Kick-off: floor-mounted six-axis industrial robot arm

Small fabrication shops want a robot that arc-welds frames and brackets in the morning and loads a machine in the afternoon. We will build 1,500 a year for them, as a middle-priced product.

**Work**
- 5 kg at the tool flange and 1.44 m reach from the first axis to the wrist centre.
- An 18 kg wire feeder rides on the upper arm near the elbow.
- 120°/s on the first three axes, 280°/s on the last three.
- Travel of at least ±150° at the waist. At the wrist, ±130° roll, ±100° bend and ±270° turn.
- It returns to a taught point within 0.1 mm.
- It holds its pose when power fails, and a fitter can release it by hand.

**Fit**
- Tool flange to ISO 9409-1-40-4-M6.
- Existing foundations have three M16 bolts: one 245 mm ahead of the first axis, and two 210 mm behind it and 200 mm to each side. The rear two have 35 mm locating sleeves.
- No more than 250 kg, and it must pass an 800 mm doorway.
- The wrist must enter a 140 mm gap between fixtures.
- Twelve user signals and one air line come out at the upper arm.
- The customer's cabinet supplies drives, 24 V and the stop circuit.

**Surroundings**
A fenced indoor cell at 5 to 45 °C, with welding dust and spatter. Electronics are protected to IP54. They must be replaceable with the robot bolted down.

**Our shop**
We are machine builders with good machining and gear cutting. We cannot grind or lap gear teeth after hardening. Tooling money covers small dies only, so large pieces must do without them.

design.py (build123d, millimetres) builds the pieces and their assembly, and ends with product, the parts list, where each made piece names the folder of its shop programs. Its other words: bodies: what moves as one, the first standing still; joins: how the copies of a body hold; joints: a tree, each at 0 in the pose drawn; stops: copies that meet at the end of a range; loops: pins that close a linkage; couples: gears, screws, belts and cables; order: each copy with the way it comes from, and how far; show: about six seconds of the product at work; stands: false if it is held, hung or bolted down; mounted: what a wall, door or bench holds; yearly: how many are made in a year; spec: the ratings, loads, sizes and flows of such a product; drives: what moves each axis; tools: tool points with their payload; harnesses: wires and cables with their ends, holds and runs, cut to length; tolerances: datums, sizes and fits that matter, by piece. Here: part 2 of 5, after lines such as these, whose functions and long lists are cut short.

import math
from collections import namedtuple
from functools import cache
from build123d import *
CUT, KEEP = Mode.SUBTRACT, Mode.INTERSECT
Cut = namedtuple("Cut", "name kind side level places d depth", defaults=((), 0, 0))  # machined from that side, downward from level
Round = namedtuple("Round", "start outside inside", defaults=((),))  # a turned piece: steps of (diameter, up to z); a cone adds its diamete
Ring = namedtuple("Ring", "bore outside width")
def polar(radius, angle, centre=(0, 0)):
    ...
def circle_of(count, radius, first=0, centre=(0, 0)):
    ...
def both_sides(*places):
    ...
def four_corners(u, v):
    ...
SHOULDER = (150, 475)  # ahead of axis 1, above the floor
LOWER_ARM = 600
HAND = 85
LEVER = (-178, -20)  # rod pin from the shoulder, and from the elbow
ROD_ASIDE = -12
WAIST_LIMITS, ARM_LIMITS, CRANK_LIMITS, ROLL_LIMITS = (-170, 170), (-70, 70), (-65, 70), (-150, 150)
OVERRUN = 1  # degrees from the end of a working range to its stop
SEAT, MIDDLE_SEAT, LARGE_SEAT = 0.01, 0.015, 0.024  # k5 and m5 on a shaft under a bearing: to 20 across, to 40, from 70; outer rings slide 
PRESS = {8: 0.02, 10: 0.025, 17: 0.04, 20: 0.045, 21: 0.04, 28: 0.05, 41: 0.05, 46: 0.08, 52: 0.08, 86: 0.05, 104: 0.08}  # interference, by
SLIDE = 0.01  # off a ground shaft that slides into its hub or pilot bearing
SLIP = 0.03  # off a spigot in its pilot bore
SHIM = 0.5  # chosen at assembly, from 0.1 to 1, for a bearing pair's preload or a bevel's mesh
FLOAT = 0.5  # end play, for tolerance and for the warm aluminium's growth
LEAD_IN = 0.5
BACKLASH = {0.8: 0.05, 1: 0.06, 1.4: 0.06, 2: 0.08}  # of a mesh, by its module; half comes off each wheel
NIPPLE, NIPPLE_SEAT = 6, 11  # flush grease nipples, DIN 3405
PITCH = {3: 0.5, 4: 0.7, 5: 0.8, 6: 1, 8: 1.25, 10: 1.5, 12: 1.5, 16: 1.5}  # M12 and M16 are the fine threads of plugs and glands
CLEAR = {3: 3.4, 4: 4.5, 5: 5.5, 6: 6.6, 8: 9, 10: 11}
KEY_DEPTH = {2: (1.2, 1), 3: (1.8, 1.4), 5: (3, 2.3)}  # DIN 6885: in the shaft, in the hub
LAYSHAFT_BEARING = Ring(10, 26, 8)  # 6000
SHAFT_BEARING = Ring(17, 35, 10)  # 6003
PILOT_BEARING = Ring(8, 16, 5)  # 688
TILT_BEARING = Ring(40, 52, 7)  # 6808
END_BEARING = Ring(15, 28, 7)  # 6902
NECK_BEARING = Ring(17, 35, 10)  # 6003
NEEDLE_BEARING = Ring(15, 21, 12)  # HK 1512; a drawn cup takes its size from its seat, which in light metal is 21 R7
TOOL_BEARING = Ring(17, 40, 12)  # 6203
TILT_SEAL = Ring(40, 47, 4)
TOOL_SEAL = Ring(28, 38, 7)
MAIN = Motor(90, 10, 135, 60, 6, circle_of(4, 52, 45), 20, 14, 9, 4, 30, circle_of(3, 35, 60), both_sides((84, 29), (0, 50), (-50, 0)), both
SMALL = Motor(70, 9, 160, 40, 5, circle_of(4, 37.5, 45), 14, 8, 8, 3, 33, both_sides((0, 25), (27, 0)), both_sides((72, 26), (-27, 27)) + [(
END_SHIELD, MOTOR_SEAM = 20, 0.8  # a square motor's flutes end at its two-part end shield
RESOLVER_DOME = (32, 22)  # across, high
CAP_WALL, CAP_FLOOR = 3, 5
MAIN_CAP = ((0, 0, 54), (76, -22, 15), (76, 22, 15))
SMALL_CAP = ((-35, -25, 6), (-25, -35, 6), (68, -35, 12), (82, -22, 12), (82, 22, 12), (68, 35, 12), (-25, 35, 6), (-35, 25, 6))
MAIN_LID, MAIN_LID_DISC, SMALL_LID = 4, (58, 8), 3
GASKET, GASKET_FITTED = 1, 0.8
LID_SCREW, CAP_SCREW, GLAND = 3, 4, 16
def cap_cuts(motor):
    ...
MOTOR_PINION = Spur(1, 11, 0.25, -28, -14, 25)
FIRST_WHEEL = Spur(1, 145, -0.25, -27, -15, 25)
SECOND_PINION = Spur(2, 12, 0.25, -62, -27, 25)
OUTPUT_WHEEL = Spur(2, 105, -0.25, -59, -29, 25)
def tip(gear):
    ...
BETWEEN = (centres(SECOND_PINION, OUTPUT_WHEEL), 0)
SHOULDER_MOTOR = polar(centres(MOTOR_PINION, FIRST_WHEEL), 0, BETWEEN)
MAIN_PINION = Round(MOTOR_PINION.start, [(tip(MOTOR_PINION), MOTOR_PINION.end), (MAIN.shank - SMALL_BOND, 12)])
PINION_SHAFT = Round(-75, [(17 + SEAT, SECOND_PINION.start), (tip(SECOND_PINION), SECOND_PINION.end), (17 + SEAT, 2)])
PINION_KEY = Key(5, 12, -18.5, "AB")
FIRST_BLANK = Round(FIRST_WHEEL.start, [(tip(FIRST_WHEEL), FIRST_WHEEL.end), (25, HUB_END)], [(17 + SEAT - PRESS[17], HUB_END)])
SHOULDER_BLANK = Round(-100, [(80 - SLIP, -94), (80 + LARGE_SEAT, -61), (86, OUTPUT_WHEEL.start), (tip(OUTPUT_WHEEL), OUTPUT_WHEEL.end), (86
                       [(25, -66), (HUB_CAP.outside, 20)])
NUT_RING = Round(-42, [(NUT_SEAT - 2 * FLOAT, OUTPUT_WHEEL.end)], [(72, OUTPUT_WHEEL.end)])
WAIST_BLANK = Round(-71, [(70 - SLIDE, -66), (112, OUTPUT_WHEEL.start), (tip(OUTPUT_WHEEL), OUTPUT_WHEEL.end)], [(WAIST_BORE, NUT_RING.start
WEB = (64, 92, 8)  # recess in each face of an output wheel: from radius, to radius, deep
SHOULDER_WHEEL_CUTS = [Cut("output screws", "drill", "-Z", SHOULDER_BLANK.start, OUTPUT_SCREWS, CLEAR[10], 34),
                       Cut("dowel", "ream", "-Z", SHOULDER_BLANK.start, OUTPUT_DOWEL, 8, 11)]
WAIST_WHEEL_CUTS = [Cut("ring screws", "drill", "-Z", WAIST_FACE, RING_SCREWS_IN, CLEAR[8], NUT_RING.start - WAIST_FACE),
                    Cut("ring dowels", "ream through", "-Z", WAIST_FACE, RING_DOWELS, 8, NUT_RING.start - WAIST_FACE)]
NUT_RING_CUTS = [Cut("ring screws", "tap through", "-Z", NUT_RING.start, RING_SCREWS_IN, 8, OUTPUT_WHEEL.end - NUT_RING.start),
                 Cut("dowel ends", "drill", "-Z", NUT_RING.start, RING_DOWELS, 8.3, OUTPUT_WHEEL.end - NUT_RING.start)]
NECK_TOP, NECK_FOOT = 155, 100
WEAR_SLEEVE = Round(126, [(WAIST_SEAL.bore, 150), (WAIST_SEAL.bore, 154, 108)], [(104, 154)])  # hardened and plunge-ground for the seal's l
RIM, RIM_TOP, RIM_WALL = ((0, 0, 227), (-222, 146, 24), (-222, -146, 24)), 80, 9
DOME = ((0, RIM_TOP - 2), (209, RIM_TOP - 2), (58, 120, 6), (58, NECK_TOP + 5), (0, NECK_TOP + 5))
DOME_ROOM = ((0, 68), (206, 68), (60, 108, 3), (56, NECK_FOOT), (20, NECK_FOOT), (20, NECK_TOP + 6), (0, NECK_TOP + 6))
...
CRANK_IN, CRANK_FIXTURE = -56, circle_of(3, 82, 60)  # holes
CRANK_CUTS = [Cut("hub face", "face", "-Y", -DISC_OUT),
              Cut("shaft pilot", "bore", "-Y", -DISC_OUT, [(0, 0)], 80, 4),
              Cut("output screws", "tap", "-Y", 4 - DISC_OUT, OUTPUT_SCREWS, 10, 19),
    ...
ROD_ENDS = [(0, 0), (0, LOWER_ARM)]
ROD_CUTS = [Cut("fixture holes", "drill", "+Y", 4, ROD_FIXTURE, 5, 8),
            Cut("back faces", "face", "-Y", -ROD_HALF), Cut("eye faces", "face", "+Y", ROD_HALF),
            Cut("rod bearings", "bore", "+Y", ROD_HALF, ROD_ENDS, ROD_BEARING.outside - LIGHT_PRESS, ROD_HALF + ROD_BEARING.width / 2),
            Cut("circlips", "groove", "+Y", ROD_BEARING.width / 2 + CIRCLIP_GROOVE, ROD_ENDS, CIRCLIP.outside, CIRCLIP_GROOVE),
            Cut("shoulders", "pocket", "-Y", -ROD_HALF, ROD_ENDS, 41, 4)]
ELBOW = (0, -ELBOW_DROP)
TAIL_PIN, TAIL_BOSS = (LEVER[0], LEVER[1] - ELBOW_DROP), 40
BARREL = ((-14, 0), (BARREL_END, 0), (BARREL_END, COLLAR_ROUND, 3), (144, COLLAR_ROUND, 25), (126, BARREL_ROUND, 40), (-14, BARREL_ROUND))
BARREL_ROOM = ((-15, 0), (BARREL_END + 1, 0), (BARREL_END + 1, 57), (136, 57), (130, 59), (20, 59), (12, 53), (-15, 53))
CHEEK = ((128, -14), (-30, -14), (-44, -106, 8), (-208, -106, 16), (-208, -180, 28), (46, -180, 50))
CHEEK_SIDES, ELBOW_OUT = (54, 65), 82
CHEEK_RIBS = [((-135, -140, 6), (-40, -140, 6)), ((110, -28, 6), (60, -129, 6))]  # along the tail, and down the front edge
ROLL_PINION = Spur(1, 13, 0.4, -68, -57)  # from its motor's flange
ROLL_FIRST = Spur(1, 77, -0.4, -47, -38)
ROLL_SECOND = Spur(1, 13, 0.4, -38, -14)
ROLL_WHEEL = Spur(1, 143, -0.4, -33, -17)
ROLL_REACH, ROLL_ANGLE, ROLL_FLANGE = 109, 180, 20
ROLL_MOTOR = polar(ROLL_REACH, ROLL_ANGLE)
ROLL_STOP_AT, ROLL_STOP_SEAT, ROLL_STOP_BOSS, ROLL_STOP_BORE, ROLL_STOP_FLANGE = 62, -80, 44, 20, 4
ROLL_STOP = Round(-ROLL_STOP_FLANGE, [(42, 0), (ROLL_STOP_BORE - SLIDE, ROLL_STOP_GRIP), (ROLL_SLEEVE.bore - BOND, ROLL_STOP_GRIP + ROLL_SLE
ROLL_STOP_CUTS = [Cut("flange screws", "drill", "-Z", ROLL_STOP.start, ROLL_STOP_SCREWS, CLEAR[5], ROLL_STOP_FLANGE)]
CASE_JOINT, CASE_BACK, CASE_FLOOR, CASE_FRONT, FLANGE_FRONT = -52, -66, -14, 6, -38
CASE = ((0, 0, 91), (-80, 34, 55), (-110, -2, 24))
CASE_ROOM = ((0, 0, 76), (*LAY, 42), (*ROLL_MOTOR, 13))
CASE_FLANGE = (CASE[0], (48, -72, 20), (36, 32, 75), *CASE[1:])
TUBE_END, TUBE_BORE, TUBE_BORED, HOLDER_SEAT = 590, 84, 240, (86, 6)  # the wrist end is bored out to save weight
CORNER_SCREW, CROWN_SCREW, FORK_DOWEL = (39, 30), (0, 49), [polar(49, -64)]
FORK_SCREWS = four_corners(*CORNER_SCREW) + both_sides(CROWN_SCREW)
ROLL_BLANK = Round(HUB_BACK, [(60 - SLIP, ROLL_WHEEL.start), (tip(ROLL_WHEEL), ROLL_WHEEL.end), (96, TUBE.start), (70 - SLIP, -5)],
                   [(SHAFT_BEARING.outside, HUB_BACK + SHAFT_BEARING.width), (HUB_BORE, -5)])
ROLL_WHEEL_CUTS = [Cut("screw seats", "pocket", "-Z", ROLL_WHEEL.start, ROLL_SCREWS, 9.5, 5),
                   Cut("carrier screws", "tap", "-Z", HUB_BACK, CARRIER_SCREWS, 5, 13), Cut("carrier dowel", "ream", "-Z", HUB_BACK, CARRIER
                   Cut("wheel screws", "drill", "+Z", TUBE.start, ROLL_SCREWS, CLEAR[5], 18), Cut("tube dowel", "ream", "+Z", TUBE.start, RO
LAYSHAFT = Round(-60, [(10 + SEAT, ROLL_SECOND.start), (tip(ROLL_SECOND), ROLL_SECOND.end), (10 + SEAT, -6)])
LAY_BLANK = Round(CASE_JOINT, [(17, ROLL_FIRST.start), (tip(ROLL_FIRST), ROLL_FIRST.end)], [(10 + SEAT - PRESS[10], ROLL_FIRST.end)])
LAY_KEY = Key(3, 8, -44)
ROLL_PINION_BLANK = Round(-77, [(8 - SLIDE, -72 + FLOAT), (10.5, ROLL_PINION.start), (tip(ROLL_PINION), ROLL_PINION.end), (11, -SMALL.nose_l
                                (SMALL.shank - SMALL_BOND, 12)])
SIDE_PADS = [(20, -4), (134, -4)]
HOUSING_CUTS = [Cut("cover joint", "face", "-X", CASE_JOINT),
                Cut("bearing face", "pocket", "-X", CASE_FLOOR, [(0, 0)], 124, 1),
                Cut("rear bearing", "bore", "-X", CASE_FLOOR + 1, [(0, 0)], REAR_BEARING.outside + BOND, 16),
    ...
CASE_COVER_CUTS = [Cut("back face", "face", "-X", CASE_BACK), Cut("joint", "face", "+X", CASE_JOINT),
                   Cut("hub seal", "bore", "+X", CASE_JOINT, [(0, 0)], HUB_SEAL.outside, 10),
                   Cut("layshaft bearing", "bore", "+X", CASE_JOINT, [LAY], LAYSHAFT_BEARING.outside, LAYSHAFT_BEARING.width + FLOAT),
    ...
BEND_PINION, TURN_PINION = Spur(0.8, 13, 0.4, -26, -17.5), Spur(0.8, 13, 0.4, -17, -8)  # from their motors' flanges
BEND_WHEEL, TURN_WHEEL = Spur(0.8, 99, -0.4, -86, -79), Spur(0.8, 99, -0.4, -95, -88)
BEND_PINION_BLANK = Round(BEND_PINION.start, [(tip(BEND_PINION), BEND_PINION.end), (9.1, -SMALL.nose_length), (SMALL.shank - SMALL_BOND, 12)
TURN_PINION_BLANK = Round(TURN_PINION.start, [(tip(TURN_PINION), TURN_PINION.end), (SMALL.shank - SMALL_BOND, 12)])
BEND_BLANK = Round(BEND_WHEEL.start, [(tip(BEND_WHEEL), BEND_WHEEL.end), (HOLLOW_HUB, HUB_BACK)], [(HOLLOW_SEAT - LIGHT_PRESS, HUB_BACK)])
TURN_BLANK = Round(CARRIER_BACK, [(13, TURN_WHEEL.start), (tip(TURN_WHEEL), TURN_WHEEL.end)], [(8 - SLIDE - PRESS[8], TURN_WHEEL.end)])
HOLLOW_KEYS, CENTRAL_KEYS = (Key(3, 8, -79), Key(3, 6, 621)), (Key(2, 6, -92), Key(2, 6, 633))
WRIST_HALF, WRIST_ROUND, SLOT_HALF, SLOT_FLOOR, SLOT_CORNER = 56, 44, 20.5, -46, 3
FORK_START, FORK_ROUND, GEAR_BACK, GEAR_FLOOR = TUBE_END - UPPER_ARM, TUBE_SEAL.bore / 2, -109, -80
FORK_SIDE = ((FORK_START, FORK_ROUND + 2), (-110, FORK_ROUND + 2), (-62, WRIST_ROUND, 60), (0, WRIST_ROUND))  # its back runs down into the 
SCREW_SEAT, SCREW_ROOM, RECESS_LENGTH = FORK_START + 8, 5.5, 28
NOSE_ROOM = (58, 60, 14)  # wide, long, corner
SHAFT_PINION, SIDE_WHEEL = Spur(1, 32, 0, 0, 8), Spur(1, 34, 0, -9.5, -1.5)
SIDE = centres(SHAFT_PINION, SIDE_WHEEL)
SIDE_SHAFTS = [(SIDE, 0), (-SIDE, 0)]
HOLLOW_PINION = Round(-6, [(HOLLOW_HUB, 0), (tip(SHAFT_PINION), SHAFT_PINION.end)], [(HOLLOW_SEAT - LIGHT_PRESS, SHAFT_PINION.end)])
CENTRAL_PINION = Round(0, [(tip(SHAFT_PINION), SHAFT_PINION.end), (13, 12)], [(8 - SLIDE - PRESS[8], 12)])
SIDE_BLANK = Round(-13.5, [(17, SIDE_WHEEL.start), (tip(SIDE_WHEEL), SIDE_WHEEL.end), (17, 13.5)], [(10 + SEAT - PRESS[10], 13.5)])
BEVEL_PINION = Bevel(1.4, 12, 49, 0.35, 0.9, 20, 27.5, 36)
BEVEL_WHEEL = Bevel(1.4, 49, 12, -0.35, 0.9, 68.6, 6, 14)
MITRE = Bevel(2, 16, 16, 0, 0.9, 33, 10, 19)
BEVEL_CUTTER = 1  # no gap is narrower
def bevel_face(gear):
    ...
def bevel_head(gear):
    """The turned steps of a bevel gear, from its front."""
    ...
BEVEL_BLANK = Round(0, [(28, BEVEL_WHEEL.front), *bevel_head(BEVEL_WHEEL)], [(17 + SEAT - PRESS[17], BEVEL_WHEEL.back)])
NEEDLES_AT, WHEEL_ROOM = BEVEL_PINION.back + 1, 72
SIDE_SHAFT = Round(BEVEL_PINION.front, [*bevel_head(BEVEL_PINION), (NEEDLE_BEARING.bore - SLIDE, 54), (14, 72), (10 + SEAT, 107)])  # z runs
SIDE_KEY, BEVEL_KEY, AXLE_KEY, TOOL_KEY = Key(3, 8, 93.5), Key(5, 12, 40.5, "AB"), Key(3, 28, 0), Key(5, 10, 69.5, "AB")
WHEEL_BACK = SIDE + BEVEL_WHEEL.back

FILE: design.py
AXLE_END = WHEEL_BACK + SHIM + END_BEARING.width
RETAINER_SCREWS, RETAINER_THICK = four_corners(15, 14), 1.5  # two beside each bearing that takes a bevel pinion's thrust
HOLDER_PILOT = 4
BEARING_HOLDER = Round(FORK_START - HOLDER_SEAT[1], [(HOLDER_SEAT[0] + PRESS[86], FORK_START), (HOLDER_SEAT[0] - SLIP, FORK_START + HOLDER_PILOT - FLOAT), (44, GEAR_BACK)],
                       [(25, GEAR_BACK - SHAFT_BEARING.width - FLOAT), (SHAFT_BEARING.outside, GEAR_BACK)])  # in the tube's mouth; it also centres the fork
END_CAP = Ring(0, 34, 2)
SIDE_COVER = Round(48.5, [(36, 52), (WHEEL_ROOM - SLIP, WRIST_HALF), (2 * WRIST_ROUND, WRIST_HALF + 3)],
                   [(END_BEARING.outside, AXLE_END), (21, WRIST_HALF + 3 - END_CAP.width), (END_CAP.outside, WRIST_HALF + 3)])
SIDE_COVER_TOP, SIDE_COVER_SCREWS = SIDE_COVER.outside[-1][1], circle_of(6, 39.5, 30)
SIDE_COVER_CUTS = [Cut("cover screws", "sink", "+Z", SIDE_COVER_TOP, SIDE_COVER_SCREWS, 3, SIDE_COVER_TOP - WRIST_HALF)]
TILT_HALF, TILT_ROUND, CHEEK_ROOM, NOSE, NOSE_START, NOSE_END = 19.5, WRIST_ROUND - 0.5, 2 * WRIST_ROUND + 3, 56, 52, 64
TILT_BEARING_IN = SLOT_HALF + 1 + TILT_SEAL.width
TILT_BEARING_OUT = TILT_BEARING_IN + TILT_BEARING.width
TILT_AXLE = Round(-TILT_BEARING_OUT, [(40 + MIDDLE_SEAT, -TILT_HALF), (41 + PRESS[41], TILT_HALF), (45, 21), (40 + MIDDLE_SEAT, SIDE - SHIM), (17 + SEAT, WHEEL_BACK),
                                      (15 + SEAT, AXLE_END)], [(NECK_BEARING.outside, -MITRE.back - SHIM), (33.4, 17.5)])
GEAR_NIPPLE, GEAR_NIPPLE_SEAT = (-84, -23), 44
FORK_NIPPLES, FORK_NIPPLE_SEAT, TILT_NIPPLE, TILT_NIPPLE_SEAT = both_sides((-10, 39)), -40, (0, 6), -40  # underneath
TILT_AXLE_CUTS = [Cut("window", "pocket", "+X", 21, [(0, 0)], 34, 21), Cut("grease way", "drill", "+Y", 21, [TILT_NIPPLE], 5, 6)]
CROSS_SHAFT = Round(MITRE.front, [*bevel_head(MITRE), (17 + SEAT, WHEEL_BACK), (15 - SLIDE, AXLE_END)])
NECK_BEARING_AT = 21
TOOL_SHAFT = Round(MITRE.front, [*bevel_head(MITRE), (22, NECK_BEARING_AT - SHIM), (17 + SEAT, 74.5)])
TOOL_SHAFT_CUTS = [Cut("disc screw", "tap", "+Z", 74.5, [(0, 0)], 6, 14)]
TOOL_SPACER = Round(NECK_BEARING_AT + NECK_BEARING.width, [(22, NOSE_START)], [(17.1, NOSE_START)])
NOSE_CAP = Round(NOSE_END, [(63, 72)], [(35, 72 - TOOL_SEAL.width), (TOOL_SEAL.outside, 72)])
NOSE_SCREWS = circle_of(4, 24.5, 45)
NOSE_CAP_CUTS = [Cut("cap screws", "sink", "+Z", 72, NOSE_SCREWS, 3, 8)]
TOOL_DISC = Round(NOSE_END, [(TOOL_SEAL.bore, 73), (68, 80), (50 - 0.02, HAND)], [(17 + SEAT - PRESS[17], 75), (25, HAND)])  # ISO 9409-1-40-4-M6
TOOL_DISC_CUTS = [Cut("tool threads", "tap through", "+Z", HAND, circle_of(4, 20, 45), 6, 12), Cut("tool pin", "ream through", "+Z", HAND, [(0, 20)], 6, 12)]
BEND_LIMIT = 115


def grease_cuts(side, places, seat, depth):
    return [Cut("nipple seat", "pocket", side, seat + math.copysign(8, seat), places, NIPPLE_SEAT, 8), Cut("grease way", "drill", side, seat, places, NIPPLE - PITCH[NIPPLE], depth),
            Cut("grease nipple", "tap", side, seat, places, NIPPLE, 8)]


FORK_CUTS = [Cut("tube joint", "face", "-X", FORK_START),
             Cut("gear room", "slot", "-X", FORK_START, SIDE_SHAFTS, tip(SIDE_WHEEL) + 2.5, GEAR_FLOOR - FORK_START),
             Cut("holder pilot", "bore", "-X", FORK_START, [(0, 0)], HOLDER_SEAT[0], HOLDER_PILOT),
             Cut("hub room", "pocket", "-X", FORK_START + HOLDER_PILOT, [(0, 0)], 46, 18),
             Cut("side shaft bearings", "bore", "-X", GEAR_FLOOR, SIDE_SHAFTS, LAYSHAFT_BEARING.outside, LAYSHAFT_BEARING.width),
             Cut("shaft rooms", "pocket", "-X", -72, SIDE_SHAFTS, 22, 22),
             Cut("needle bearings", "ream", "-X", -50, SIDE_SHAFTS, NEEDLE_BEARING.outside - PRESS[NEEDLE_BEARING.outside], 50 - NEEDLES_AT),
             Cut("pinion rooms", "pocket", "-X", -50, SIDE_SHAFTS, 20.8, 50 - BEVEL_PINION.front + FLOAT),
             Cut("pilot bearing", "bore", "-X", GEAR_FLOOR, [(0, 0)], PILOT_BEARING.outside, 5),
             Cut("shaft relief", "pocket", "-X", -75, [(0, 0)], 13, 2),
             Cut("retainer screws", "tap", "-X", GEAR_FLOOR, RETAINER_SCREWS, 3, 8),
             Cut("fork screws", "drill", "-X", FORK_START, FORK_SCREWS, CLEAR[5], SCREW_SEAT - FORK_START + 3),
             Cut("dowel", "ream", "-X", FORK_START, FORK_DOWEL, 4, 5),
             *[Cut(f"{name} cheek", "flank", "+X", WRIST_ROUND, both_sides((side * SLOT_HALF, -side * WRIST_ROUND)), SLOT_CORNER, WRIST_ROUND - SLOT_FLOOR)
               for name, side in (("left", 1), ("right", -1))],
             *grease_cuts("+Z", [GEAR_NIPPLE], GEAR_NIPPLE_SEAT, 27),
             Cut("nipple seats", "pocket", "-Z", -WRIST_ROUND, FORK_NIPPLES, NIPPLE_SEAT, WRIST_ROUND + FORK_NIPPLE_SEAT),
             Cut("grease nipples", "tap through", "-Z", FORK_NIPPLE_SEAT, FORK_NIPPLES, NIPPLE, 7),
             *[cut for sign, way in (("+", 1), ("-", -1)) for cut in (
                 Cut("screw seat", "slot", sign + "Z", way * FORK_ROUND, both_sides((SCREW_SEAT + 2.5, 4.5)), 5, FORK_ROUND - CROWN_SCREW[1] + 5),
                 *[Cut(f"{name} screw seat", "slot", sign + "Y", way * 52, [(SCREW_SEAT + 2.5, up * z) for z in (CORNER_SCREW[1] - 4.5, 45)], 5, 52 - CORNER_SCREW[0] + 5)
                   for name, up in (("upper", 1), ("lower", -1))],
                 Cut("cover seat", "pocket", sign + "Y", way * (WRIST_HALF + 3), [(0, 0)], CHEEK_ROOM, 3),
                 Cut("wheel room", "bore", sign + "Y", way * WRIST_HALF, [(0, 0)], WHEEL_ROOM, WRIST_HALF - TILT_BEARING_OUT),
                 Cut("tilt bearing", "bore", sign + "Y", way * TILT_BEARING_OUT, [(0, 0)], TILT_BEARING.outside, TILT_BEARING.width),
                 Cut("tilt seal", "bore", sign + "Y", way * TILT_BEARING_IN, [(0, 0)], TILT_SEAL.outside, TILT_SEAL.width + 2),
                 Cut("cover screws", "tap", sign + "Y", way * WRIST_HALF, SIDE_COVER_SCREWS, 3, 8))]]
TILT_CUTS = [Cut("left side", "pocket", "+Y", TILT_HALF + 2, [(0, 0)], CHEEK_ROOM, 2),
             Cut("axle bore", "bore", "+Y", TILT_HALF, [(0, 0)], 41, 2 * TILT_HALF + 2),
             Cut("right side", "pocket", "-Y", -TILT_HALF - 2, [(0, 0)], CHEEK_ROOM, 2),
             Cut("nose face", "face", "+X", NOSE_END),
             Cut("tool bearing", "bore", "+X", NOSE_END, [(0, 0)], TOOL_BEARING.outside, 12),
             Cut("neck bearing", "bore", "+X", NOSE_START, [(0, 0)], NECK_BEARING.outside, 42),
             Cut("cap screws", "tap", "+X", NOSE_END, NOSE_SCREWS, 3, 9),
             *grease_cuts("-Z", [TILT_NIPPLE], TILT_NIPPLE_SEAT, 21)]


# ================================================================ sketches and features
def plane_at(axis, level):
    """The plane across an axis. Places on it are (y, z), (x, z) or (x, y)."""
    return {"X": Plane.YZ.offset(level), "Y": Plane.XZ.offset(-level), "Z": Plane.XY.offset(level)}[axis]


def unit(side):
    return Vector(*[(axis == side[1]) * (1 if side[0] == "+" else -1) for axis in "XYZ"])


def disc(d, centre=(0, 0)):
    return Face(Wire.make_circle(d / 2, Plane((*centre, 0))))


def outline(*corners):
    """A polygon; a third number rounds that corner."""
    face = Face(Wire.make_polygon([corner[:2] for corner in corners]))
    for corner in corners:
        if len(corner) > 2:
            face = face.fillet_2d(corner[2], [face.vertices().sort_by_distance((*corner[:2], 0))[0]])
    return face


def oblong(wide, high, corner=0, centre=(0, 0)):
    return outline(*[(centre[0] + u * wide / 2, centre[1] + v * high / 2, corner)[:3 if corner else 2] for u, v in ((1, 1), (-1, 1), (-1, -1), (1, -1))])


def belt(circles, margin=0):
    """The outline that a belt takes round circles (x, y, radius), listed anticlockwise."""
    circles = [(x, y, r + margin) for x, y, r in circles]
    pairs = list(zip(circles, circles[1:] + circles[:1]))
    normals = [math.degrees(math.atan2(b[1] - a[1], b[0] - a[0]) - math.acos((a[2] - b[2]) / math.dist(a[:2], b[:2]))) for a, b in pairs]
    edges = []
    for k, (a, b) in enumerate(pairs):
        wrap = (normals[k] - normals[k - 1]) % 360
        edges.append(Edge.make_three_point_arc(*[polar(a[2], normals[k] - wrap * share, a) for share in (1, 0.5, 0)]))
        edges.append(Edge.make_line(polar(a[2], normals[k], a), polar(b[2], normals[k], b)))
    return Face(Wire(edges))


def pad(sketch, axis, start, end, draft=0, edge=0):
    """A sketch extruded along an axis from start to end, with draft, and rounded at the end."""
    way = unit(("+" if end > start else "-") + axis)
    face = plane_at(axis, start) * sketch
    with BuildPart() as feature:
        extrude(face if face.normal_at().dot(way) > 0 else -face, abs(end - start), taper=draft)
        if edge:
            fillet(feature.faces().sort_by(Axis((0, 0, 0), way))[-1].edges(), edge)
    return feature.part


def revolved(corners, axis="Z"):
    """A section turned about z (corners are radius, z) or about x (corners are x, radius)."""
    with BuildPart() as feature:
        revolve(Plane.XZ * outline(*corners), Axis.Z if axis == "Z" else Axis.X)
    return feature.part


def drill_point(d):
    return d / 2 * math.tan(math.radians(20))


def hole_section(cut):
    """Radius and depth of each corner of a hole."""
    d, deep = cut.d, cut.depth
    if cut.kind == "tap":
        core, drilled = d - PITCH[d], deep + 2 * PITCH[d]
        return [(0, 0), (d / 2, 0), (d / 2, deep), (core / 2, deep), (core / 2, drilled), (0, drilled + drill_point(core))]
    if cut.kind == "ream":
        core, drilled = d - 0.2, deep + 1
        return [(0, 0), (d / 2, 0), (d / 2, deep), (core / 2, deep), (core / 2, drilled), (0, drilled + drill_point(core))]
    if cut.kind == "ream to point":  # of a 118 degree jobber drill
        return [(0, 0), (d / 2, 0), (d / 2, deep), (0, deep + 0.3 * d)]
    if cut.kind == "bore":
        return [(0, 0), (d / 2 + LEAD_IN, 0), (d / 2, LEAD_IN), (d / 2, deep), (0, deep)]
    if cut.kind == "groove":
        return [(0, 0), (d / 2, 0), (d / 2, deep), (0, deep)]
    if cut.kind == "sink":  # for ISO 10642 heads
        return [(0, 0), (1.12 * d, 0), (CLEAR[d] / 2, 1.12 * d - CLEAR[d] / 2), (CLEAR[d] / 2, deep), (0, deep)]
    if cut.kind == "spigot":
        return [(d[0] / 2 - LEAD_IN, 0), (d[1] / 2, 0), (d[1] / 2, deep), (d[0] / 2, deep), (d[0] / 2, LEAD_IN)]
    return [(0, -0.5), (d / 2, -0.5), (d / 2, deep), (0, deep)]


def holes(cut):
    """What one machining feature takes away, a solid for each place."""
    axis, way = cut.side[1], unit(cut.side)
    if cut.kind in ("face", "flank"):
        return []
    if cut.kind == "slot":
        return [pad(belt([(*place, cut.d / 2) for place in cut.places]), axis, cut.level, cut.level - cut.depth * sum(way))]
    hole = revolved([(r, -depth) for r, depth in hole_section(cut)])
    return [Plane(plane_at(axis, cut.level).from_local_coords(place), z_dir=way).location * hole for place in cut.places]


def machine(cuts):
    """Takes the listed holes, bores and seats out of the piece that is being built."""
    add([hole for cut in cuts for hole in holes(cut)], mode=CUT)


def blend(piece, radius, where):
    """Fillets the edges of the piece along which where(point) holds."""
    fillet([edge for edge in piece.edges() if all(where(edge @ share) for share in (0, 0.3, 0.5, 1))], radius)


def grow(piece, boss, radius):
    """Adds a boss or rib to the casting that is being built, with a fillet round its root."""
    add(boss)
    fillet(piece.edges(Select.NEW), radius)


def contour(start, steps, inside=False, blind=False):
    """Radius and z along turned steps, with a lead-in chamfer on each outer corner."""
    way, points = -1 if inside else 1, []
    for k, (d, end, *cone) in enumerate(steps):
        before = way * (d - (steps[k - 1][2:] or steps[k - 1])[0]) / 2 if k else 1
        after = way * (d - steps[k + 1][0]) / 2 if k + 1 < len(steps) else -1 if blind else 1
        first, last = [0 if rise < 0.2 else LEAD_IN if rise >= 1 and end - start > 1 else 0.2 for rise in (before, after)]
        if cone:
            points += [(d / 2, start), (cone[0] / 2, end)]
        else:
            points += [(d / 2 - way * first, start), (d / 2, start + first), (d / 2, end - last), (d / 2 - way * last, end)]
        start = end
    return list(dict.fromkeys(points))


def turned(shape):
    """The body of a turned piece, about z."""
    end = shape.outside[-1][1]
    blind = bool(shape.inside) and shape.inside[-1][1] < end
    inside = contour(shape.start, shape.inside, True, blind) if shape.inside else [(0, shape.start), (0, end)]
    if blind:
        inside += [(0, shape.inside[-1][1]), (0, end)]
    return revolved(contour(shape.start, shape.outside) + inside[::-1])


def pierced(sketch, *rows):
    """A flat with rows of holes: (diameter, places)."""
    with BuildSketch() as flat:
        add(sketch)
        for d, places in rows:
            with Locations(*places):
                Circle(d / 2, mode=CUT)
    return flat.sketch.face()


def half_allowance(fold):
    return math.radians(fold.angle) * (fold.radius + (0.38 if fold.radius <= fold.thickness else 0.43) * fold.thickness) / 2


def folded(flat, fold):
    """A flat whose +x side is bent up."""
    half, far = half_allowance(fold), 1000
    hinge = Axis((-half, 0, fold.thickness + fold.radius), (0, -1, 0))
    with BuildPart() as sheet:
        extrude((flat & oblong(far, far, centre=(-half - far / 2, 0))).faces(), fold.thickness, dir=(0, 0, 1))
        revolve(sheet.faces().filter_by(Axis.X).group_by(Axis.X)[-1], hinge, fold.angle)
        leg = (flat & oblong(far, far, centre=(half + far / 2, 0))).faces()[0]
        add(pad(Pos(-2 * half, 0) * leg, "Z", 0, fold.thickness).rotate(hinge, fold.angle))
    return sheet.part


# ================================================================ castings
@cache
def base_casting():
    with BuildPart() as box:
        add(pad(outline(*BOX_SIDE), "Y", -200, 200))
        add(pad(outline(*BOX_END), "X", BOX_REAR - 10, 0), mode=KEEP)
        blend(box, 6, lambda p: p.X > BOX_BROW - 1 and abs(p.Y) > BOX_END[2][0] - 1)
        add(pad(disc(SWING_ROOM), "Z", RIM_TOP, BOX_TOP + 1), mode=CUT)
        blend(box, 4, lambda p: p.Z > RIM_TOP + 5 and abs(math.hypot(p.X, p.Y) - SWING_ROOM / 2) < 0.01)
    with BuildPart() as room:
        add(pad(outline(*BOX_ROOM_SIDE), "Y", -200, 200))
        add(pad(outline(*BOX_ROOM_END), "X", BOX_REAR, 0), mode=KEEP)
        add(pad(oblong(46, 42, 8, (-238, 133)), "Z", 50, BOX_TOP - 9))  # hollows a thick corner
        add(PANEL_TILT * Pos(PANEL_FOOT) * pad(outline(*PANEL_WINDOW), "Z", -14, 1))
        add(pad(belt(RIM, -RIM_WALL), "Z", -1, RIM_TOP - RIM_WALL, draft=1.5))
        add(revolved(DOME_ROOM))
        add(pad(pierced(oblong(400, 100, centre=(0, LEDGE_LEVELS[0] + 50)), (BASE_GROMMET.outside, [(0, HARNESS_LEVEL)])), "X", *PARTITION), mode=CUT)
        add(pad(oblong(400, 400, centre=(LEDGE_FRONT - 200, 0)) - oblong(*LEDGE_WINDOW), "Z", *LEDGE_LEVELS), mode=CUT)
    with BuildPart() as base:
        add(box.part)
        add(pad(outline(*FRONT_EAR), "Z", 0, EAR_HEIGHT, edge=3))
        for side in (1, -1):
            add(pad(outline(*[(x, side * y, *r) for x, y, *r in REAR_EAR]), "Z", 0, EAR_HEIGHT, edge=3))
        grow(base, pad(belt(RIM), "Z", 0, RIM_TOP, draft=1.5, edge=8), 5)
        add(revolved(DOME))
        grow(base, pad(oblong(80, 62, 8, SYNC_PAD), "Z", RIM_TOP - 1, SYNC_PAD[2] + SYNC_STOCK, draft=5, edge=2), 3)
        add([pad(outline(*STOP_RIB), "Y", 0, side * 7, edge=2) for side in (1, -1)])
        add(room.part, mode=CUT)
        for angle in (0, 60, -60, 120, -120):  # ribs under the dome
            add(Rot(0, 0, angle) * pad(outline((62, 96), (218, 36), (218, 74), (62, 112)), "Y", -4, 4))
        for place in RIM_SCREWS:
            add(pad(disc(18, place), "Z", BOTTOM_LEVEL, 26))
            add(pad(belt([(*place, 8), (place[0] * 1.07, place[1] * 1.07, 5)]), "Z", BOTTOM_LEVEL + 1, 25))
        add([pad(disc(d, place), "Z", start, 22) for place in BOX_SCREWS for d, start in ((PIP, BOTTOM_LEVEL), (14, LEDGE_LEVELS[0]))])
        add([PANEL_TILT * Pos(PANEL_FOOT) * pad(disc(PIP, place), "Z", -1, FOAM_FITTED) for place in PANEL_SCREWS])
        add(pad(belt([(*EARTH_SCREW, 9), (BOX_REAR + 9, EARTH_SCREW[1], 6)]), "Z", BOTTOM_LEVEL + 6, EARTH_BOSS))
        add(pad(pierced(disc(1000), (FOOT_PAD[0], FLOOR_HOLES)), "Z", 0, FOOT_PAD[1]), mode=CUT)
    return base.part


def make_base():
    with BuildPart() as base:
        add(base_casting())
        machine(BASE_CUTS)
        add([PANEL_TILT * hole for cut in PANEL_SEAT_CUTS for hole in holes(cut)], mode=CUT)
    return base.part


@cache
def pan_casting():
    with BuildPart() as pan:
        add(pad(belt(DECK, -1), "Z", DECK_FOOT, PAN_PLATE, draft=2, edge=3))
        add(pad(disc(266), "Z", PAN_PLATE + 4, PAN_DRUM, draft=2, edge=5))
        add([pad(disc(14, place), "Z", PAN_PLATE + 4, PAN_SEATS - 2, draft=2) for place in PAN_SCREWS[4:]])
        grow(pan, pad(disc(192), "Z", PAN_DRUM + 1, PAN_FOOT, draft=3), 5)
        add(pad(belt([(*DECK_BETWEEN, 30), (*STOP_AT, 26)]), "Z", PAN_PLATE, PAN_DRUM, draft=3))
        add(pad(disc(60, DECK_BETWEEN), "Z", DECK_FOOT, PAN_BOSS + 2, draft=2))
        add(revolved([(0, PAN_FOOT), (56, PAN_FOOT), (56, NECK_TOP + 3), (81, NECK_TOP + 3), (82, DECK_FOOT), (0, DECK_FOOT)]), mode=CUT)
        add([pad(disc(14, place), "Z", DECK_FOOT, DECK_FOOT - 5.5, draft=5) for place in PAN_FIXTURE], mode=CUT)
    return pan.part


def make_pan():
    with BuildPart() as pan:
        add(pan_casting())
        machine(PAN_CUTS)
    return pan.part


def shoulder_train(side):
    """Where a shoulder's gear train lies in the frame: 1 on the left, -1 on the right."""
    x, z = polar(1, TRAIN_ANGLE)
    return Plane((SHOULDER[0], side * SHOULDER_FLANGE, SHOULDER[1]), (x, 0, z), (0, side, 0)).location


@cache
def frame_casting():
    floor = TOWER_IN + TOWER_WALL - SHOULDER_FLANGE
    with BuildPart() as tower:
        add(pad(belt(TOWER), "Z", COVER_JOINT, TOWER_IN - SHOULDER_FLANGE, draft=2, edge=16))
        add(pad(disc(130), "Z", floor, TOWER_IN - 3 - SHOULDER_FLANGE, edge=2))
    with BuildPart() as room:
        add(pad(belt(TOWER, -TOWER_WALL), "Z", COVER_JOINT, floor, draft=2, edge=9))
        add([pad(disc(17, place), "Z", COVER_JOINT, floor) for place in COVER_SCREWS + COVER_DOWELS], mode=CUT)
        add([pad(disc(130), "Z", floor, -59, draft=2), pad(disc(62, BETWEEN), "Z", floor, -59, draft=2)], mode=CUT)
    with BuildPart() as apron:
        add(pad(belt(DECK, -1), "Z", DECK_TOP - 8, 345))
        add(pad(oblong(400, 400, centre=(-262, 0)), "Z", 0, 400), mode=CUT)
        add(pad(oblong(2 * TOWER_IN + 4, 300, 30, (0, 412)), "X", -100, 200), mode=CUT)
        add(pad(outline((-100, -87), (88, -87), (126, 0, 120), (88, 87), (-100, 87)), "Z", DECK_TOP - 9, 400), mode=CUT)
        fillet(apron.edges().filter_by(Axis.Z).group_by(Axis.X)[0], 10)
    with BuildPart() as frame:
        add(pad(belt(DECK), "Z", DECK_FOOT, DECK_TOP, edge=5))
        grow(frame, pad(belt([(0, 0, 44), (*DECK_MOTOR, 56), (*DECK_BETWEEN, 84)]), "Z", DECK_TOP - 6, GUIDE_SEAT, edge=5), 3)
        add(pad(disc(62, DECK_BETWEEN), "Z", DECK_TOP, 262, edge=8))
        add(pad(disc(78), "Z", DECK_TOP, 252, edge=2))
        add(pad(oblong(GUIDE_FOOT + 20, GUIDE_WIDTH + 4, 6, (GUIDE_AT[0] - 28, GUIDE_AT[1])), "Z", DECK_TOP, GUIDE_SEAT))
        add(pad(oblong(96, 96, 12, DECK_MOTOR), "Z", DECK_TOP - 6, WAIST_FLANGE - 2, edge=2))
        add([pad(disc(d, place), "Z", DECK_TOP, WAIST_FLANGE + 2) for d, place in [(78, DECK_MOTOR)] + [(16, at) for at in shifted(MAIN.screws, DECK_MOTOR)]])
        add(apron.part)
        add([pad(outline(*GUSSET), "X", -52, end, edge=3) for end in (-60, -44)])
        for side in (1, -1):
            add(shoulder_train(side) * tower.part)
            grow(frame, pad(outline(*LUG), "Y", side * LUG_SIDES[0], side * LUG_SIDES[1]), 5)
            add(pad(oblong(BUFFER[0] + 2, BUFFER_LUG, 2, (SHOULDER[0] + BUFFER_AT[0], SHOULDER[1] + sum(BUFFER_SEATS) / 2)),
                    "Y", side * (TOWER_IN + 16), side * (DOG_SIDES[0] - 1), edge=1))
            add(shoulder_train(side) * room.part, mode=CUT)
        add(pad(belt(DECK_ROOM), "Z", DECK_FOOT, 228, edge=3), mode=CUT)
        add(pad(belt(DECK_ROOM[1:]), "Z", 220, 238, edge=2), mode=CUT)
    return frame.part


def make_frame():
    with BuildPart() as frame:
        add(frame_casting())
        machine(FRAME_CUTS)
    return frame.part

@cache
def cover_casting():
    with BuildPart() as cover:
        add(pad(belt(TOWER), "Z", COVER_JOINT, COVER_TOP, draft=2, edge=13))
        grow(cover, pad(disc(146), "Z", COVER_TOP - 1, HUB_TOP, draft=6, edge=5), 5)
        grow(cover, [pad(disc(22, place), "Z", COVER_TOP - 1, HUB_TOP - 3, draft=4, edge=3) for place in circle_of(3, 68, 60)], 3)
        grow(cover, pad(disc(62, (BETWEEN[0] - 2, 0)), "Z", COVER_TOP - 1, BOSS_TOP, draft=5, edge=5), 4)
        grow(cover, pad(oblong(40, 30, centre=(80, 0)), "Z", COVER_TOP - 1, 6, draft=5, edge=3), 2)
        grow(cover, pad(disc(38, BETWEEN), "Z", BOSS_TOP - 1, BOSS_TOP + 4, draft=10, edge=2), 1.5)
        add(pad(oblong(MAIN.flange + 2, MAIN.flange + 4, 10, SHOULDER_MOTOR), "Z", COVER_TOP, 0, draft=3))
        add(pad(belt(TOWER, -24), "Z", COVER_JOINT, COVER_INSIDE, draft=3, edge=2), mode=CUT)
        add(pad(disc(104), "Z", COVER_INSIDE, 17, draft=3, edge=4), mode=CUT)
    return cover.part


def make_cover():
    with BuildPart() as cover:
        add(cover_casting())
        machine(COVER_CUTS)
    return cover.part


def stop_dogs(limits, start, end):
    """Two dogs on the rim of a shoulder disc; each lies flat on its buffer just past one end of the range."""
    dogs = []
    for side, limit, seat in zip((-1, 1), limits, BUFFER_SEATS):
        face = seat + side * BUFFER[1]
        dog = outline((80, face), (DOG_REACH, face, 3), (DOG_REACH - 4, face + side * 16, 6), (56, face + side * 30))
        dogs.append(Rot(0, -limit - side * OVERRUN, 0) * pad(dog, "Y", start, end, draft=1.5))
    return dogs


@cache
def lower_arm_casting():
    with BuildPart() as beam:
        add(pad(outline(*ARM_SIDE), "Y", -ARM_HALF, ARM_HALF))
        blend(beam, 9, lambda p: abs(p.Y) > ARM_HALF - 0.1)
    with BuildPart() as room:
        add(pad(outline(*ARM_ROOM), "Y", ARM_WALL - ARM_HALF, ARM_HALF - ARM_WALL))
        blend(room, 4, lambda p: abs(p.Y) > ARM_HALF - ARM_WALL - 0.1)
        add(pad(disc(2 * ARM_FOOT + 6), "Y", -ARM_HALF, FOOT_GAP[0]), mode=CUT)
        add(pad(outline(*FOOT_WINDOW), "Y", *FOOT_GAP))
        add(pad(outline((-30, 522, 8), (30, 522, 8), (30, 556, 8), (HEAD_GAP, 568, 6), (HEAD_GAP, 640), (-HEAD_GAP, 640), (-HEAD_GAP, 568, 6), (-30, 556, 8)), "X", -40, 80))
        add([pad(disc(18, place), "X", ARM_REAR, ARM_REAR + ARM_WALL + 3) for place in shifted(DAMPER_SCREWS, (0, DAMPER_AT))], mode=CUT)
        for x, y, root, end in ARM_FINGERS:
            add([pad(disc(11, (x, root)), "Y", -ARM_HALF, ARM_HALF), pad(disc(9, (x, y)), "Z", root, end, edge=3)], mode=CUT)
    with BuildPart() as arm:
        add(beam.part)
        for side in (1, -1):
            add(pad(disc(2 * ARM_FOOT), "Y", 0, side * (ARM_HALF + 1), edge=4))
            add(pad(disc(2 * ELBOW_BOSS, (0, LOWER_ARM)), "Y", 0, side * (ARM_HALF + 0.5), edge=3))
            add(pad(disc(44, (0, LOWER_ARM)), "Y", 0, side * 53))
        add(pad(disc(120), "Y", 0, SUPPORT_FACE))
        grow(arm, pad(disc(DISC), "Y", 72, ARM_HALF - 4, edge=8), 3)
        add(pad(disc(104), "Y", 70, DISC_OUT))
        add(stop_dogs(ARM_LIMITS, *DOG_SIDES))
        add(pad(oblong(ARM_PAD, ARM_PAD, 4, ARM_PAD_AT), "X", ARM_FRONT - 2, ARM_PAD_FACE, draft=5))
        add(Rot(-90, 0, 0) * revolved([(56, 73), (58, 57, 4), (86, 57, 4), (88, DOG_SIDES[1]), (56, DOG_SIDES[1])]), mode=CUT)
        grow(arm, pad(oblong(46, 2 * ARM_HALF + 8, 10, (ARM_FRONT - 19, 0)), "Z", 478, 492), 3)
        add(pad(oblong(33, 2 * ARM_HALF + 4, 4, (ARM_REAR + 17.5, 0)), "Z", 408, 422))  # passes 2 inside the upper arm's cheeks
        add(room.part, mode=CUT)
        add(pad(disc(92), "Y", -55, 0), mode=CUT)
    return arm.part


def make_lower_arm():
    with BuildPart() as arm:
        add(lower_arm_casting())
        machine(LOWER_ARM_CUTS)
    return arm.part


@cache
def crank_casting():
    with BuildPart() as crank:
        add(pad(disc(DISC), "Y", -DISC_OUT, CRANK_IN, draft=2, edge=5))
        grow(crank, pad(belt([(0, 0, 62), (*LEVER, 30)]), "Y", -DISC_OUT, CRANK_IN - 1, draft=2, edge=4), 3)
        grow(crank, pad(disc(50, LEVER), "Y", CRANK_IN - 2, ROD_BOSS, draft=3), 3)
        add(pad(disc(79), "Y", CRANK_IN, -36, draft=2))
        add(stop_dogs(CRANK_LIMITS, -DISC_OUT, -DOG_SIDES[0]))
    return crank.part


def make_crank():
    with BuildPart() as crank:
        add(crank_casting())
        machine(CRANK_CUTS)
    return crank.part


@cache
def rod_casting():
    deep, half = ROD_SHANK
    with BuildPart() as rod:
        for side in (1, -1):
            add(pad(oblong(deep, LOWER_ARM, centre=(0, LOWER_ARM / 2)), "Y", 0, side * half, draft=3, edge=2))
            add([pad(disc(ROD_EYE, end), "Y", 0, side * ROD_HALF, draft=3) for end in ROD_ENDS])
            add(pad(belt([(0, 48, 10), (0, LOWER_ARM - 48, 10)]), "Y", side * half, side * 4, draft=15, edge=3), mode=CUT)
    return rod.part


def make_rod():
    with BuildPart() as rod:
        add(rod_casting())
        machine(ROD_CUTS)
    return rod.part


@cache
def housing_casting():
    with BuildPart() as housing:
        add(revolved(BARREL, "X"))
        grow(housing, pad(disc(ROLL_STOP_BOSS, (ROLL_STOP_AT, 0)), "Z", 0, ROLL_STOP_SEAT - 3), 5)
        grow(housing, pad(belt(CASE), "X", CASE_JOINT, CASE_FRONT, edge=12), 10)
        grow(housing, pad(belt(CASE_FLANGE), "X", CASE_JOINT, FLANGE_FRONT, edge=4), 4)
        add(pad(oblong(SMALL.flange + 1, SMALL.flange + 4, 8, (ROLL_MOTOR[0] - 0.5, ROLL_MOTOR[1])), "X", ROLL_FLANGE, -4, edge=4))
        for side in (1, -1):
            add(pad(outline(*CHEEK), "Y", side * CHEEK_SIDES[0], side * CHEEK_SIDES[1], edge=3))
            grow(housing, pad(disc(72, ELBOW), "Y", side * CHEEK_SIDES[0], side * (ELBOW_OUT + 2), draft=8), 6)
            add(pad(disc(TAIL_BOSS, TAIL_PIN), "Y", *((2 * ROD_ASIDE - ROD_BOSS, 66) if side > 0 else (ROD_BOSS, -70))))
            add([pad(belt(rib), "Y", side * 60, side * 69, edge=3) for rib in CHEEK_RIBS])
        add([pad(belt([(x, z - 10, 11), (x, z + 14, 11)]), "Y", 56, 78, edge=2) for x, z in SIDE_PADS])
        add(revolved(BARREL_ROOM, "X"), mode=CUT)
        add(pad(belt(CASE_ROOM), "X", CASE_JOINT - 10, CASE_FLOOR, edge=2), mode=CUT)
    return housing.part


def make_housing():
    with BuildPart() as housing:
        add(housing_casting())
        machine(HOUSING_CUTS)
    return housing.part


@cache
def case_cover_casting():
    with BuildPart() as cover:
        add(pad(belt(CASE_FLANGE), "X", CASE_JOINT, CASE_BACK, draft=1, edge=2.5))
        add(pad(disc(66), "X", CASE_JOINT, CASE_BACK, draft=3), mode=CUT)
    return cover.part


def screw_recess(section, place):
    """Cast into the fork's skin for a screw's head and its key; it runs out toward the front."""
    floor, start = math.hypot(*place) - 2 * SCREW_ROOM, SCREW_SEAT + 1.5
    run_out = outline((start, floor), (start + RECESS_LENGTH, floor, 40), (start + 2 * RECESS_LENGTH, FORK_ROUND + 2), (start, FORK_ROUND + 2))
    with BuildPart() as recess:
        add(pad(section, "X", start, 0))
        add(Rot(-math.degrees(math.atan2(*place)), 0, 0) * pad(run_out, "Y", -FORK_ROUND, FORK_ROUND), mode=KEEP)
    return recess.part


@cache
def fork_casting(stock=0):
    """stock: what the foundry leaves on the inside of each cheek."""
    corners = four_corners(*[u - SCREW_ROOM + 15 for u in CORNER_SCREW])
    sections = [oblong(30, 30, 7, centre) for centre in corners] + [oblong(14, 30, 6, centre) for centre in both_sides((0, CROWN_SCREW[1] - SCREW_ROOM + 15))]
    with BuildPart() as nose:
        add(pad(oblong(*NOSE_ROOM), "X", 0, HAND))
        add(pad(disc(2 * WRIST_ROUND + 1), "Y", -NOSE, NOSE), mode=CUT)
    with BuildPart() as fork:
        add(pad(disc(2 * FORK_ROUND), "X", FORK_START, 0))
        add(pad(outline(*FORK_SIDE, *[(x, -z, *r) for x, z, *r in reversed(FORK_SIDE)]), "Y", -WRIST_HALF, WRIST_HALF), mode=KEEP)
        add(pad(disc(2 * WRIST_ROUND), "Y", -WRIST_HALF - 2.5, WRIST_HALF + 2.5))
        add([screw_recess(section, place) for section, place in zip(sections, FORK_SCREWS)], mode=CUT)
        add(pad(oblong(200, 2 * (SLOT_HALF - stock), SLOT_CORNER, (100 + SLOT_FLOOR, 0)), "Z", -60, 60), mode=CUT)
        for side in (1, -1):  # room for the nose at both ends of its swing
            add(Rot(0, side * BEND_LIMIT, 0) * nose.part, mode=CUT)
    return fork.part


def make_fork():
    with BuildPart() as fork:
        add(fork_casting())
        machine(FORK_CUTS)
    return fork.part


@cache
def tilt_casting():
    with BuildPart() as tilt:
        add(pad(disc(NOSE), "X", 0, NOSE_END))
        for side in (1, -1):
            add(pad(disc(CHEEK_ROOM), "Y", side * (TILT_HALF + 2), side * NOSE), mode=CUT)
        add(pad(disc(2 * TILT_ROUND), "Y", -TILT_HALF - 2, TILT_HALF + 2))
    return tilt.part


def make_tilt_housing():
    with BuildPart() as tilt:
        add(tilt_casting())
        machine(TILT_CUTS)
        add(Rot(90, 0, 180) * keyway(41, AXLE_KEY, -TILT_HALF, TILT_HALF), mode=CUT)
    return tilt.part


def cap_outline(motor, margin=0):
    if motor is MAIN:
        return belt(MAIN_CAP, margin)
    rim = outline(*SMALL_CAP)
    return Face(rim.outer_wire().offset_2d(margin)) if margin else rim


def cap_shell(motor):
    return pad(cap_outline(motor), "Z", motor.cap_height, 0, draft=1.5, edge=2)


def cap_casting(motor):
    """The terminal box on a motor's end."""
    with BuildPart() as room:
        add(pad(cap_outline(motor, -CAP_WALL), "Z", motor.cap_height, CAP_FLOOR, draft=2, edge=1))
        add([pad(disc(8.4, place), "Z", CAP_FLOOR, motor.cap_height, draft=2) for place in motor.lid_screws], mode=CUT)
    with BuildPart() as cap:
        add(cap_shell(motor))
        add(room.part, mode=CUT)
        add(pad(disc(RESOLVER_DOME[0] + 1.5), "Z", CAP_FLOOR, 0, draft=4), mode=CUT)
    return cap.part


def make_cap(motor):
    with BuildPart() as cap:
        add(cap_casting(motor))
        machine(cap_cuts(motor))
    return cap.part


def make_main_cap():
    return make_cap(MAIN)


def make_small_cap():
    return make_cap(SMALL)


def lid_shell():
    across, high = MAIN_LID_DISC
    with BuildPart() as lid:
        add(pad(cap_outline(MAIN), "Z", 0, MAIN_LID, draft=3, edge=1.5))
        add(pad(disc(across), "Z", MAIN_LID, high, draft=15, edge=1.5))
    return lid.part


def make_main_lid():
    across, high = MAIN_LID_DISC
    with BuildPart() as lid:
        add(lid_shell())
        add(pad(disc(across - 8), "Z", 0, high - MAIN_LID, draft=15, edge=1), mode=CUT)
        add([pad(disc(4, place), "Z", 0, MAIN_LID, draft=4) for place in MAIN.lid_screws], mode=CUT)
    return lid.part


def gasket_flat(motor):
    window = pierced(cap_outline(motor, -CAP_WALL - 1), (10, motor.lid_screws))
    return pierced(cap_outline(motor) - window, (CLEAR[LID_SCREW], motor.lid_screws))


def make_main_gasket():
    return plate(gasket_flat(MAIN), GASKET)


def make_small_gasket():
    return plate(gasket_flat(SMALL), GASKET)


def small_lid_flat():
    return pierced(cap_outline(SMALL), (CLEAR[LID_SCREW], SMALL.lid_screws))


def make_small_lid():
    with BuildPart() as lid:
        extrude(small_lid_flat(), SMALL_LID, dir=(0, 0, 1))
    return lid.part


def make_motor_case(motor):
    """A servo motor's case with its stator; rotor, brake and resolver lie in its bore."""
    across, high = RESOLVER_DOME
    with BuildPart() as case:
        if motor is MAIN:
            add(pad(oblong(motor.flange, motor.flange, 9), "Z", 0, motor.foot))
            add(pad(disc(motor.flange + 2), "Z", motor.foot, motor.length))
            add([pad(disc(12, place), "Z", 30, motor.length) for place in circle_of(4, 42)[1:]])
        else:
            add(pad(oblong(motor.flange, motor.flange, 4), "Z", 0, motor.length))
            add([pad(oblong(20, 20, 5, place), "Z", motor.foot, motor.length - END_SHIELD) for place in four_corners(31, 31)], mode=CUT)
            add([pad(disc(10, place), "Z", motor.foot, motor.length) for place in motor.screws], mode=CUT)  # ways for the driver
            seam = disc(2 * motor.flange) - oblong(motor.flange - 2 * MOTOR_SEAM, motor.flange - 2 * MOTOR_SEAM, 4)
            add([pad(seam, "Z", motor.length - back, motor.length - back - MOTOR_SEAM) for back in (END_SHIELD, END_SHIELD / 2)], mode=CUT)
        add(pad(disc(motor.pilot - SLIP), "Z", 0, -2.5))
        add(pad(disc(across), "Z", motor.length, motor.length + high))
        add(revolved([(0, -3), (motor.nose / 2 + 0.05, -3), (motor.nose / 2 + 0.05, 22), (motor.nose + 2.5, 22), (motor.nose + 2.5, motor.length - 14),
                      (13, motor.length - 14), (13, motor.length + 8), (0, motor.length + 8)]), mode=CUT)
        add(revolved([(motor.pilot / 2 + 1.8, 0), (motor.pilot / 2 + 4.6, 0), (motor.pilot / 2 + 4.6, 1.6), (motor.pilot / 2 + 1.8, 1.6)]), mode=CUT)
        machine([Cut("flange holes", "drill", "-Z", 0, motor.screws, CLEAR[motor.screw], motor.foot),
                 Cut("cap threads", "tap", "+Z", motor.length, motor.cap_screws, CAP_SCREW, 9)])
    return case.part


def make_case_cover():
    with BuildPart() as cover:
        add(case_cover_casting())
        machine(CASE_COVER_CUTS)
    return cover.part


# ================================================================ gears
def involute(angle):
    return math.tan(angle) - angle


def hob(gear):
    """Gives the rim of the piece that is being built its involute teeth; one stands on +x."""
    m, z, alpha = gear.module, gear.teeth, math.radians(gear.angle)
    base, root, top = m * z / 2 * math.cos(alpha), m * (z / 2 - 1.25 + gear.shift), tip(gear) / 2
    half = (m * (math.pi / 2 + 2 * gear.shift * math.tan(alpha)) - BACKLASH[m] / 2) / (m * z) + involute(alpha)
    low = max(base, root)
    flank = [(r, math.degrees(half - involute(math.acos(base / r)))) for r in (low + (top - low) * share for share in (0, 0.1, 0.3, 0.62, 1))]
    arcs = [flank[:3], flank[2:]] if z < 30 else [[flank[0], flank[3], flank[4]]]
    edges = []
    for k in range(z):
        middle, following = 360 * k / z, 360 * (k + 1) / z
        edges += [Edge.make_three_point_arc(*[polar(r, middle + side * angle) for r, angle in arc]) for arc in arcs for side in (1, -1)]
        edges.append(Edge.make_line(polar(top, middle - flank[-1][1]), polar(top, middle + flank[-1][1])))
        ends = polar(low, middle + flank[0][1]), polar(low, following - flank[0][1])
        edges.append(Edge.make_three_point_arc(ends[0], polar(root, (middle + following) / 2), ends[1]) if low > root + 0.1 else Edge.make_line(*ends))
    add(sleeve(2 * root - 1, 2 * top + 1, gear.start, gear.end), mode=CUT)
    add(pad(Face(Wire(edges), [Wire.make_circle(root - 0.5)]), "Z", gear.start, gear.end))


def bevel_flank(gear, share):
    """A line from toe to heel on the spherical involute flank of the gap that lies on +x, at that share of the way from root to tip."""
    m, z, alpha = gear.module, gear.teeth, math.radians(gear.angle)
    cone = math.atan2(z, gear.mate)
    reach, base = m * z / 2 / math.sin(cone), math.asin(math.sin(cone) * math.cos(alpha))
    root, top = cone - (gear.addendum + 0.25 - gear.shift) * m / reach, bevel_face(gear) + 0.1 / reach
    angle = root + (top - root) * share

    def unrolled(at):
        return math.acos(math.cos(at) / math.cos(base)) / math.sin(base) - math.acos(math.tan(base) / math.tan(at)) if at > base else 0

    aside = (math.pi / 2 - 2 * gear.shift * math.tan(alpha) + BACKLASH[m] / 2 / m) / z - unrolled(cone) + unrolled(angle)
    ray = Vector(math.sin(angle) * math.cos(aside), math.sin(angle) * math.sin(aside), math.cos(angle))
    points = [ray * (along * reach / ray.dot(Vector(math.sin(cone), 0, math.cos(cone)))) for along in (0.55, 0.8, 1.15)]
    return [Vector(point.X, max(point.Y, BEVEL_CUTTER / 2), point.Z) for point in points]


def bevel_gaps(gear, turn=0):
    """The gaps of a straight bevel gear about its apex; a tooth stands at turn."""
    sections = []
    for flank in zip(*[bevel_flank(gear, k / 10) for k in range(11)]):
        other = [Vector(point.X, -point.Y, point.Z) for point in reversed(flank)]
        roof = 0.6 * (flank[-1] + other[0]) - 0.1 * (flank[0] + other[-1])
        sections.append(Wire([Edge.make_spline(list(flank), parameters=list(range(11))), Edge.make_three_point_arc(flank[-1], roof, other[0]),
                              Edge.make_spline(other, parameters=list(range(11))), Edge.make_line(other[-1], flank[0])]))
    gap = Solid.make_loft(sections, True)
    return [Rot(0, 0, turn + 360 * (k + 0.5) / gear.teeth) * gap for k in range(gear.teeth)]


def keyway(bore, key, start, end):
    reach = bore / 2 + KEY_DEPTH[key.width][1]
    return pad(oblong(reach, key.width, centre=(reach / 2, 0)), "Z", start, end)


def key_seat(d, key, side="+X"):
    half = (key.length - key.width) / 2
    ends = [(0, key.middle + (half if key.form == "A" else key.length / 2)), (0, key.middle - half)]
    return Cut("key seat", "slot", side, sum(unit(side)) * (round(d) / 2 + 0.1), ends, key.width, KEY_DEPTH[key.width][0] + 0.1)


def cross_hole(d, pin, z):
    return Cut("cross pin", "drill", "+X", d / 2, [(0, z)], pin, d + 0.5)


def motor_pin(motor):
    return cross_hole(motor.shank, motor.pin, motor.pin - motor.nose_length + 0.5)


def spur_piece(blank, gear, cuts=(), key=None):
    """A turned blank with hobbed teeth, and its key seat, cross hole or keyway."""
    with BuildPart() as piece:
        add(turned(blank))
        if key:
            add(keyway(blank.inside[0][0], key, blank.start, blank.inside[-1][1]), mode=CUT)
        else:
            machine(cuts)
        hob(gear)
    return piece.part


def web_recesses():
    """Forged into both faces of an output wheel."""
    inner, outer, deep = WEB
    return [revolved([(inner - 2, face - way * 4), (inner + 2, face + way * deep, 4), (outer - 2, face + way * deep, 4), (outer + 2, face - way * 4)])
            for face, way in ((OUTPUT_WHEEL.start, 1), (OUTPUT_WHEEL.end, -1))]


def output_wheel(blank, cuts):
    with BuildPart() as wheel:
        add(turned(blank))
        add(web_recesses(), mode=CUT)
        machine(cuts)
        hob(OUTPUT_WHEEL)
    return wheel.part


def make_waist_wheel():
    return output_wheel(WAIST_BLANK, WAIST_WHEEL_CUTS)


def make_shoulder_wheel():
    return output_wheel(SHOULDER_BLANK, SHOULDER_WHEEL_CUTS)


def make_pinion_shaft():
    return spur_piece(PINION_SHAFT, SECOND_PINION, [key_seat(17, PINION_KEY)])


def make_first_wheel():
    return spur_piece(FIRST_BLANK, FIRST_WHEEL, key=PINION_KEY)


def make_main_pinion():
    return spur_piece(MAIN_PINION, MOTOR_PINION, [motor_pin(MAIN)])


def make_roll_wheel():
    return spur_piece(ROLL_BLANK, ROLL_WHEEL, ROLL_WHEEL_CUTS)


def make_layshaft():
    return spur_piece(LAYSHAFT, ROLL_SECOND, [key_seat(10, LAY_KEY)])


def make_lay_wheel():
    return spur_piece(LAY_BLANK, ROLL_FIRST, key=LAY_KEY)


def make_roll_pinion():
    return spur_piece(ROLL_PINION_BLANK, ROLL_PINION, [motor_pin(SMALL)])


def make_bend_pinion():
    return spur_piece(BEND_PINION_BLANK, BEND_PINION, [motor_pin(SMALL)])


def make_turn_pinion():
    return spur_piece(TURN_PINION_BLANK, TURN_PINION, [motor_pin(SMALL)])


def make_bend_wheel():
    return spur_piece(BEND_BLANK, BEND_WHEEL, key=HOLLOW_KEYS[0])


def make_turn_wheel():
    return spur_piece(TURN_BLANK, TURN_WHEEL, key=CENTRAL_KEYS[0])


def make_hollow_pinion():
    return spur_piece(HOLLOW_PINION, SHAFT_PINION, key=HOLLOW_KEYS[1])


def make_central_pinion():
    return spur_piece(CENTRAL_PINION, SHAFT_PINION, key=CENTRAL_KEYS[1])


def make_side_wheel():
    return spur_piece(SIDE_BLANK, SIDE_WHEEL, key=SIDE_KEY)


MITRE_TURN = 90 / MITRE.teeth  # a quarter pitch from the key seat, so that two alike mesh
SIDE_SHAFT_CUTS = [key_seat(10, SIDE_KEY)]
CROSS_SHAFT_CUTS = [key_seat(17, BEVEL_KEY)]
TILT_AXLE_CUTS += [key_seat(17, BEVEL_KEY), key_seat(41, AXLE_KEY, "-X")]
TOOL_SHAFT_CUTS += [key_seat(17, TOOL_KEY)]


def bevel_shaft(shape, cuts, gear, turn=0):
    """A shaft in one piece with its bevel gear."""
    with BuildPart() as shaft:
        add(turned(shape))
        machine(cuts)
        add(bevel_gaps(gear, turn), mode=CUT)
    return shaft.part


def make_side_shaft():
    return bevel_shaft(SIDE_SHAFT, SIDE_SHAFT_CUTS, BEVEL_PINION)


def make_cross_shaft():
    return bevel_shaft(CROSS_SHAFT, CROSS_SHAFT_CUTS, MITRE, MITRE_TURN)


def make_tool_shaft():
    return bevel_shaft(TOOL_SHAFT, TOOL_SHAFT_CUTS, MITRE, MITRE_TURN)


def make_bevel_wheel():
    with BuildPart() as wheel:
        add(turned(BEVEL_BLANK))
        add(keyway(17, BEVEL_KEY, BEVEL_BLANK.start, BEVEL_WHEEL.back), mode=CUT)
        add(bevel_gaps(BEVEL_WHEEL), mode=CUT)
    return wheel.part


# ================================================================ turned pieces
def turned_piece(shape, cuts=()):
    with BuildPart() as piece:
        add(turned(shape))
        if cuts:
            machine(cuts)
    return piece.part


def make_standpipe():
    return turned_piece(STANDPIPE)


def make_pipe_collar():
    return turned_piece(PIPE_COLLAR)


def make_stop_pin():
    return turned_piece(STOP_PIN)


def make_roll_stop():
    return turned_piece(ROLL_STOP, ROLL_STOP_CUTS)


def make_wear_sleeve():
    return turned_piece(WEAR_SLEEVE)


def make_nut_ring():
    return turned_piece(NUT_RING, NUT_RING_CUTS)


def make_elbow_pin():
    return turned_piece(ELBOW_PIN)


def make_crank_pin():
    return turned_piece(LOWER_PIN, PIN_CUTS)


def make_tail_pin():
    return turned_piece(UPPER_PIN, PIN_CUTS)


def make_rod_spacer():
    return turned_piece(ROD_SPACER)
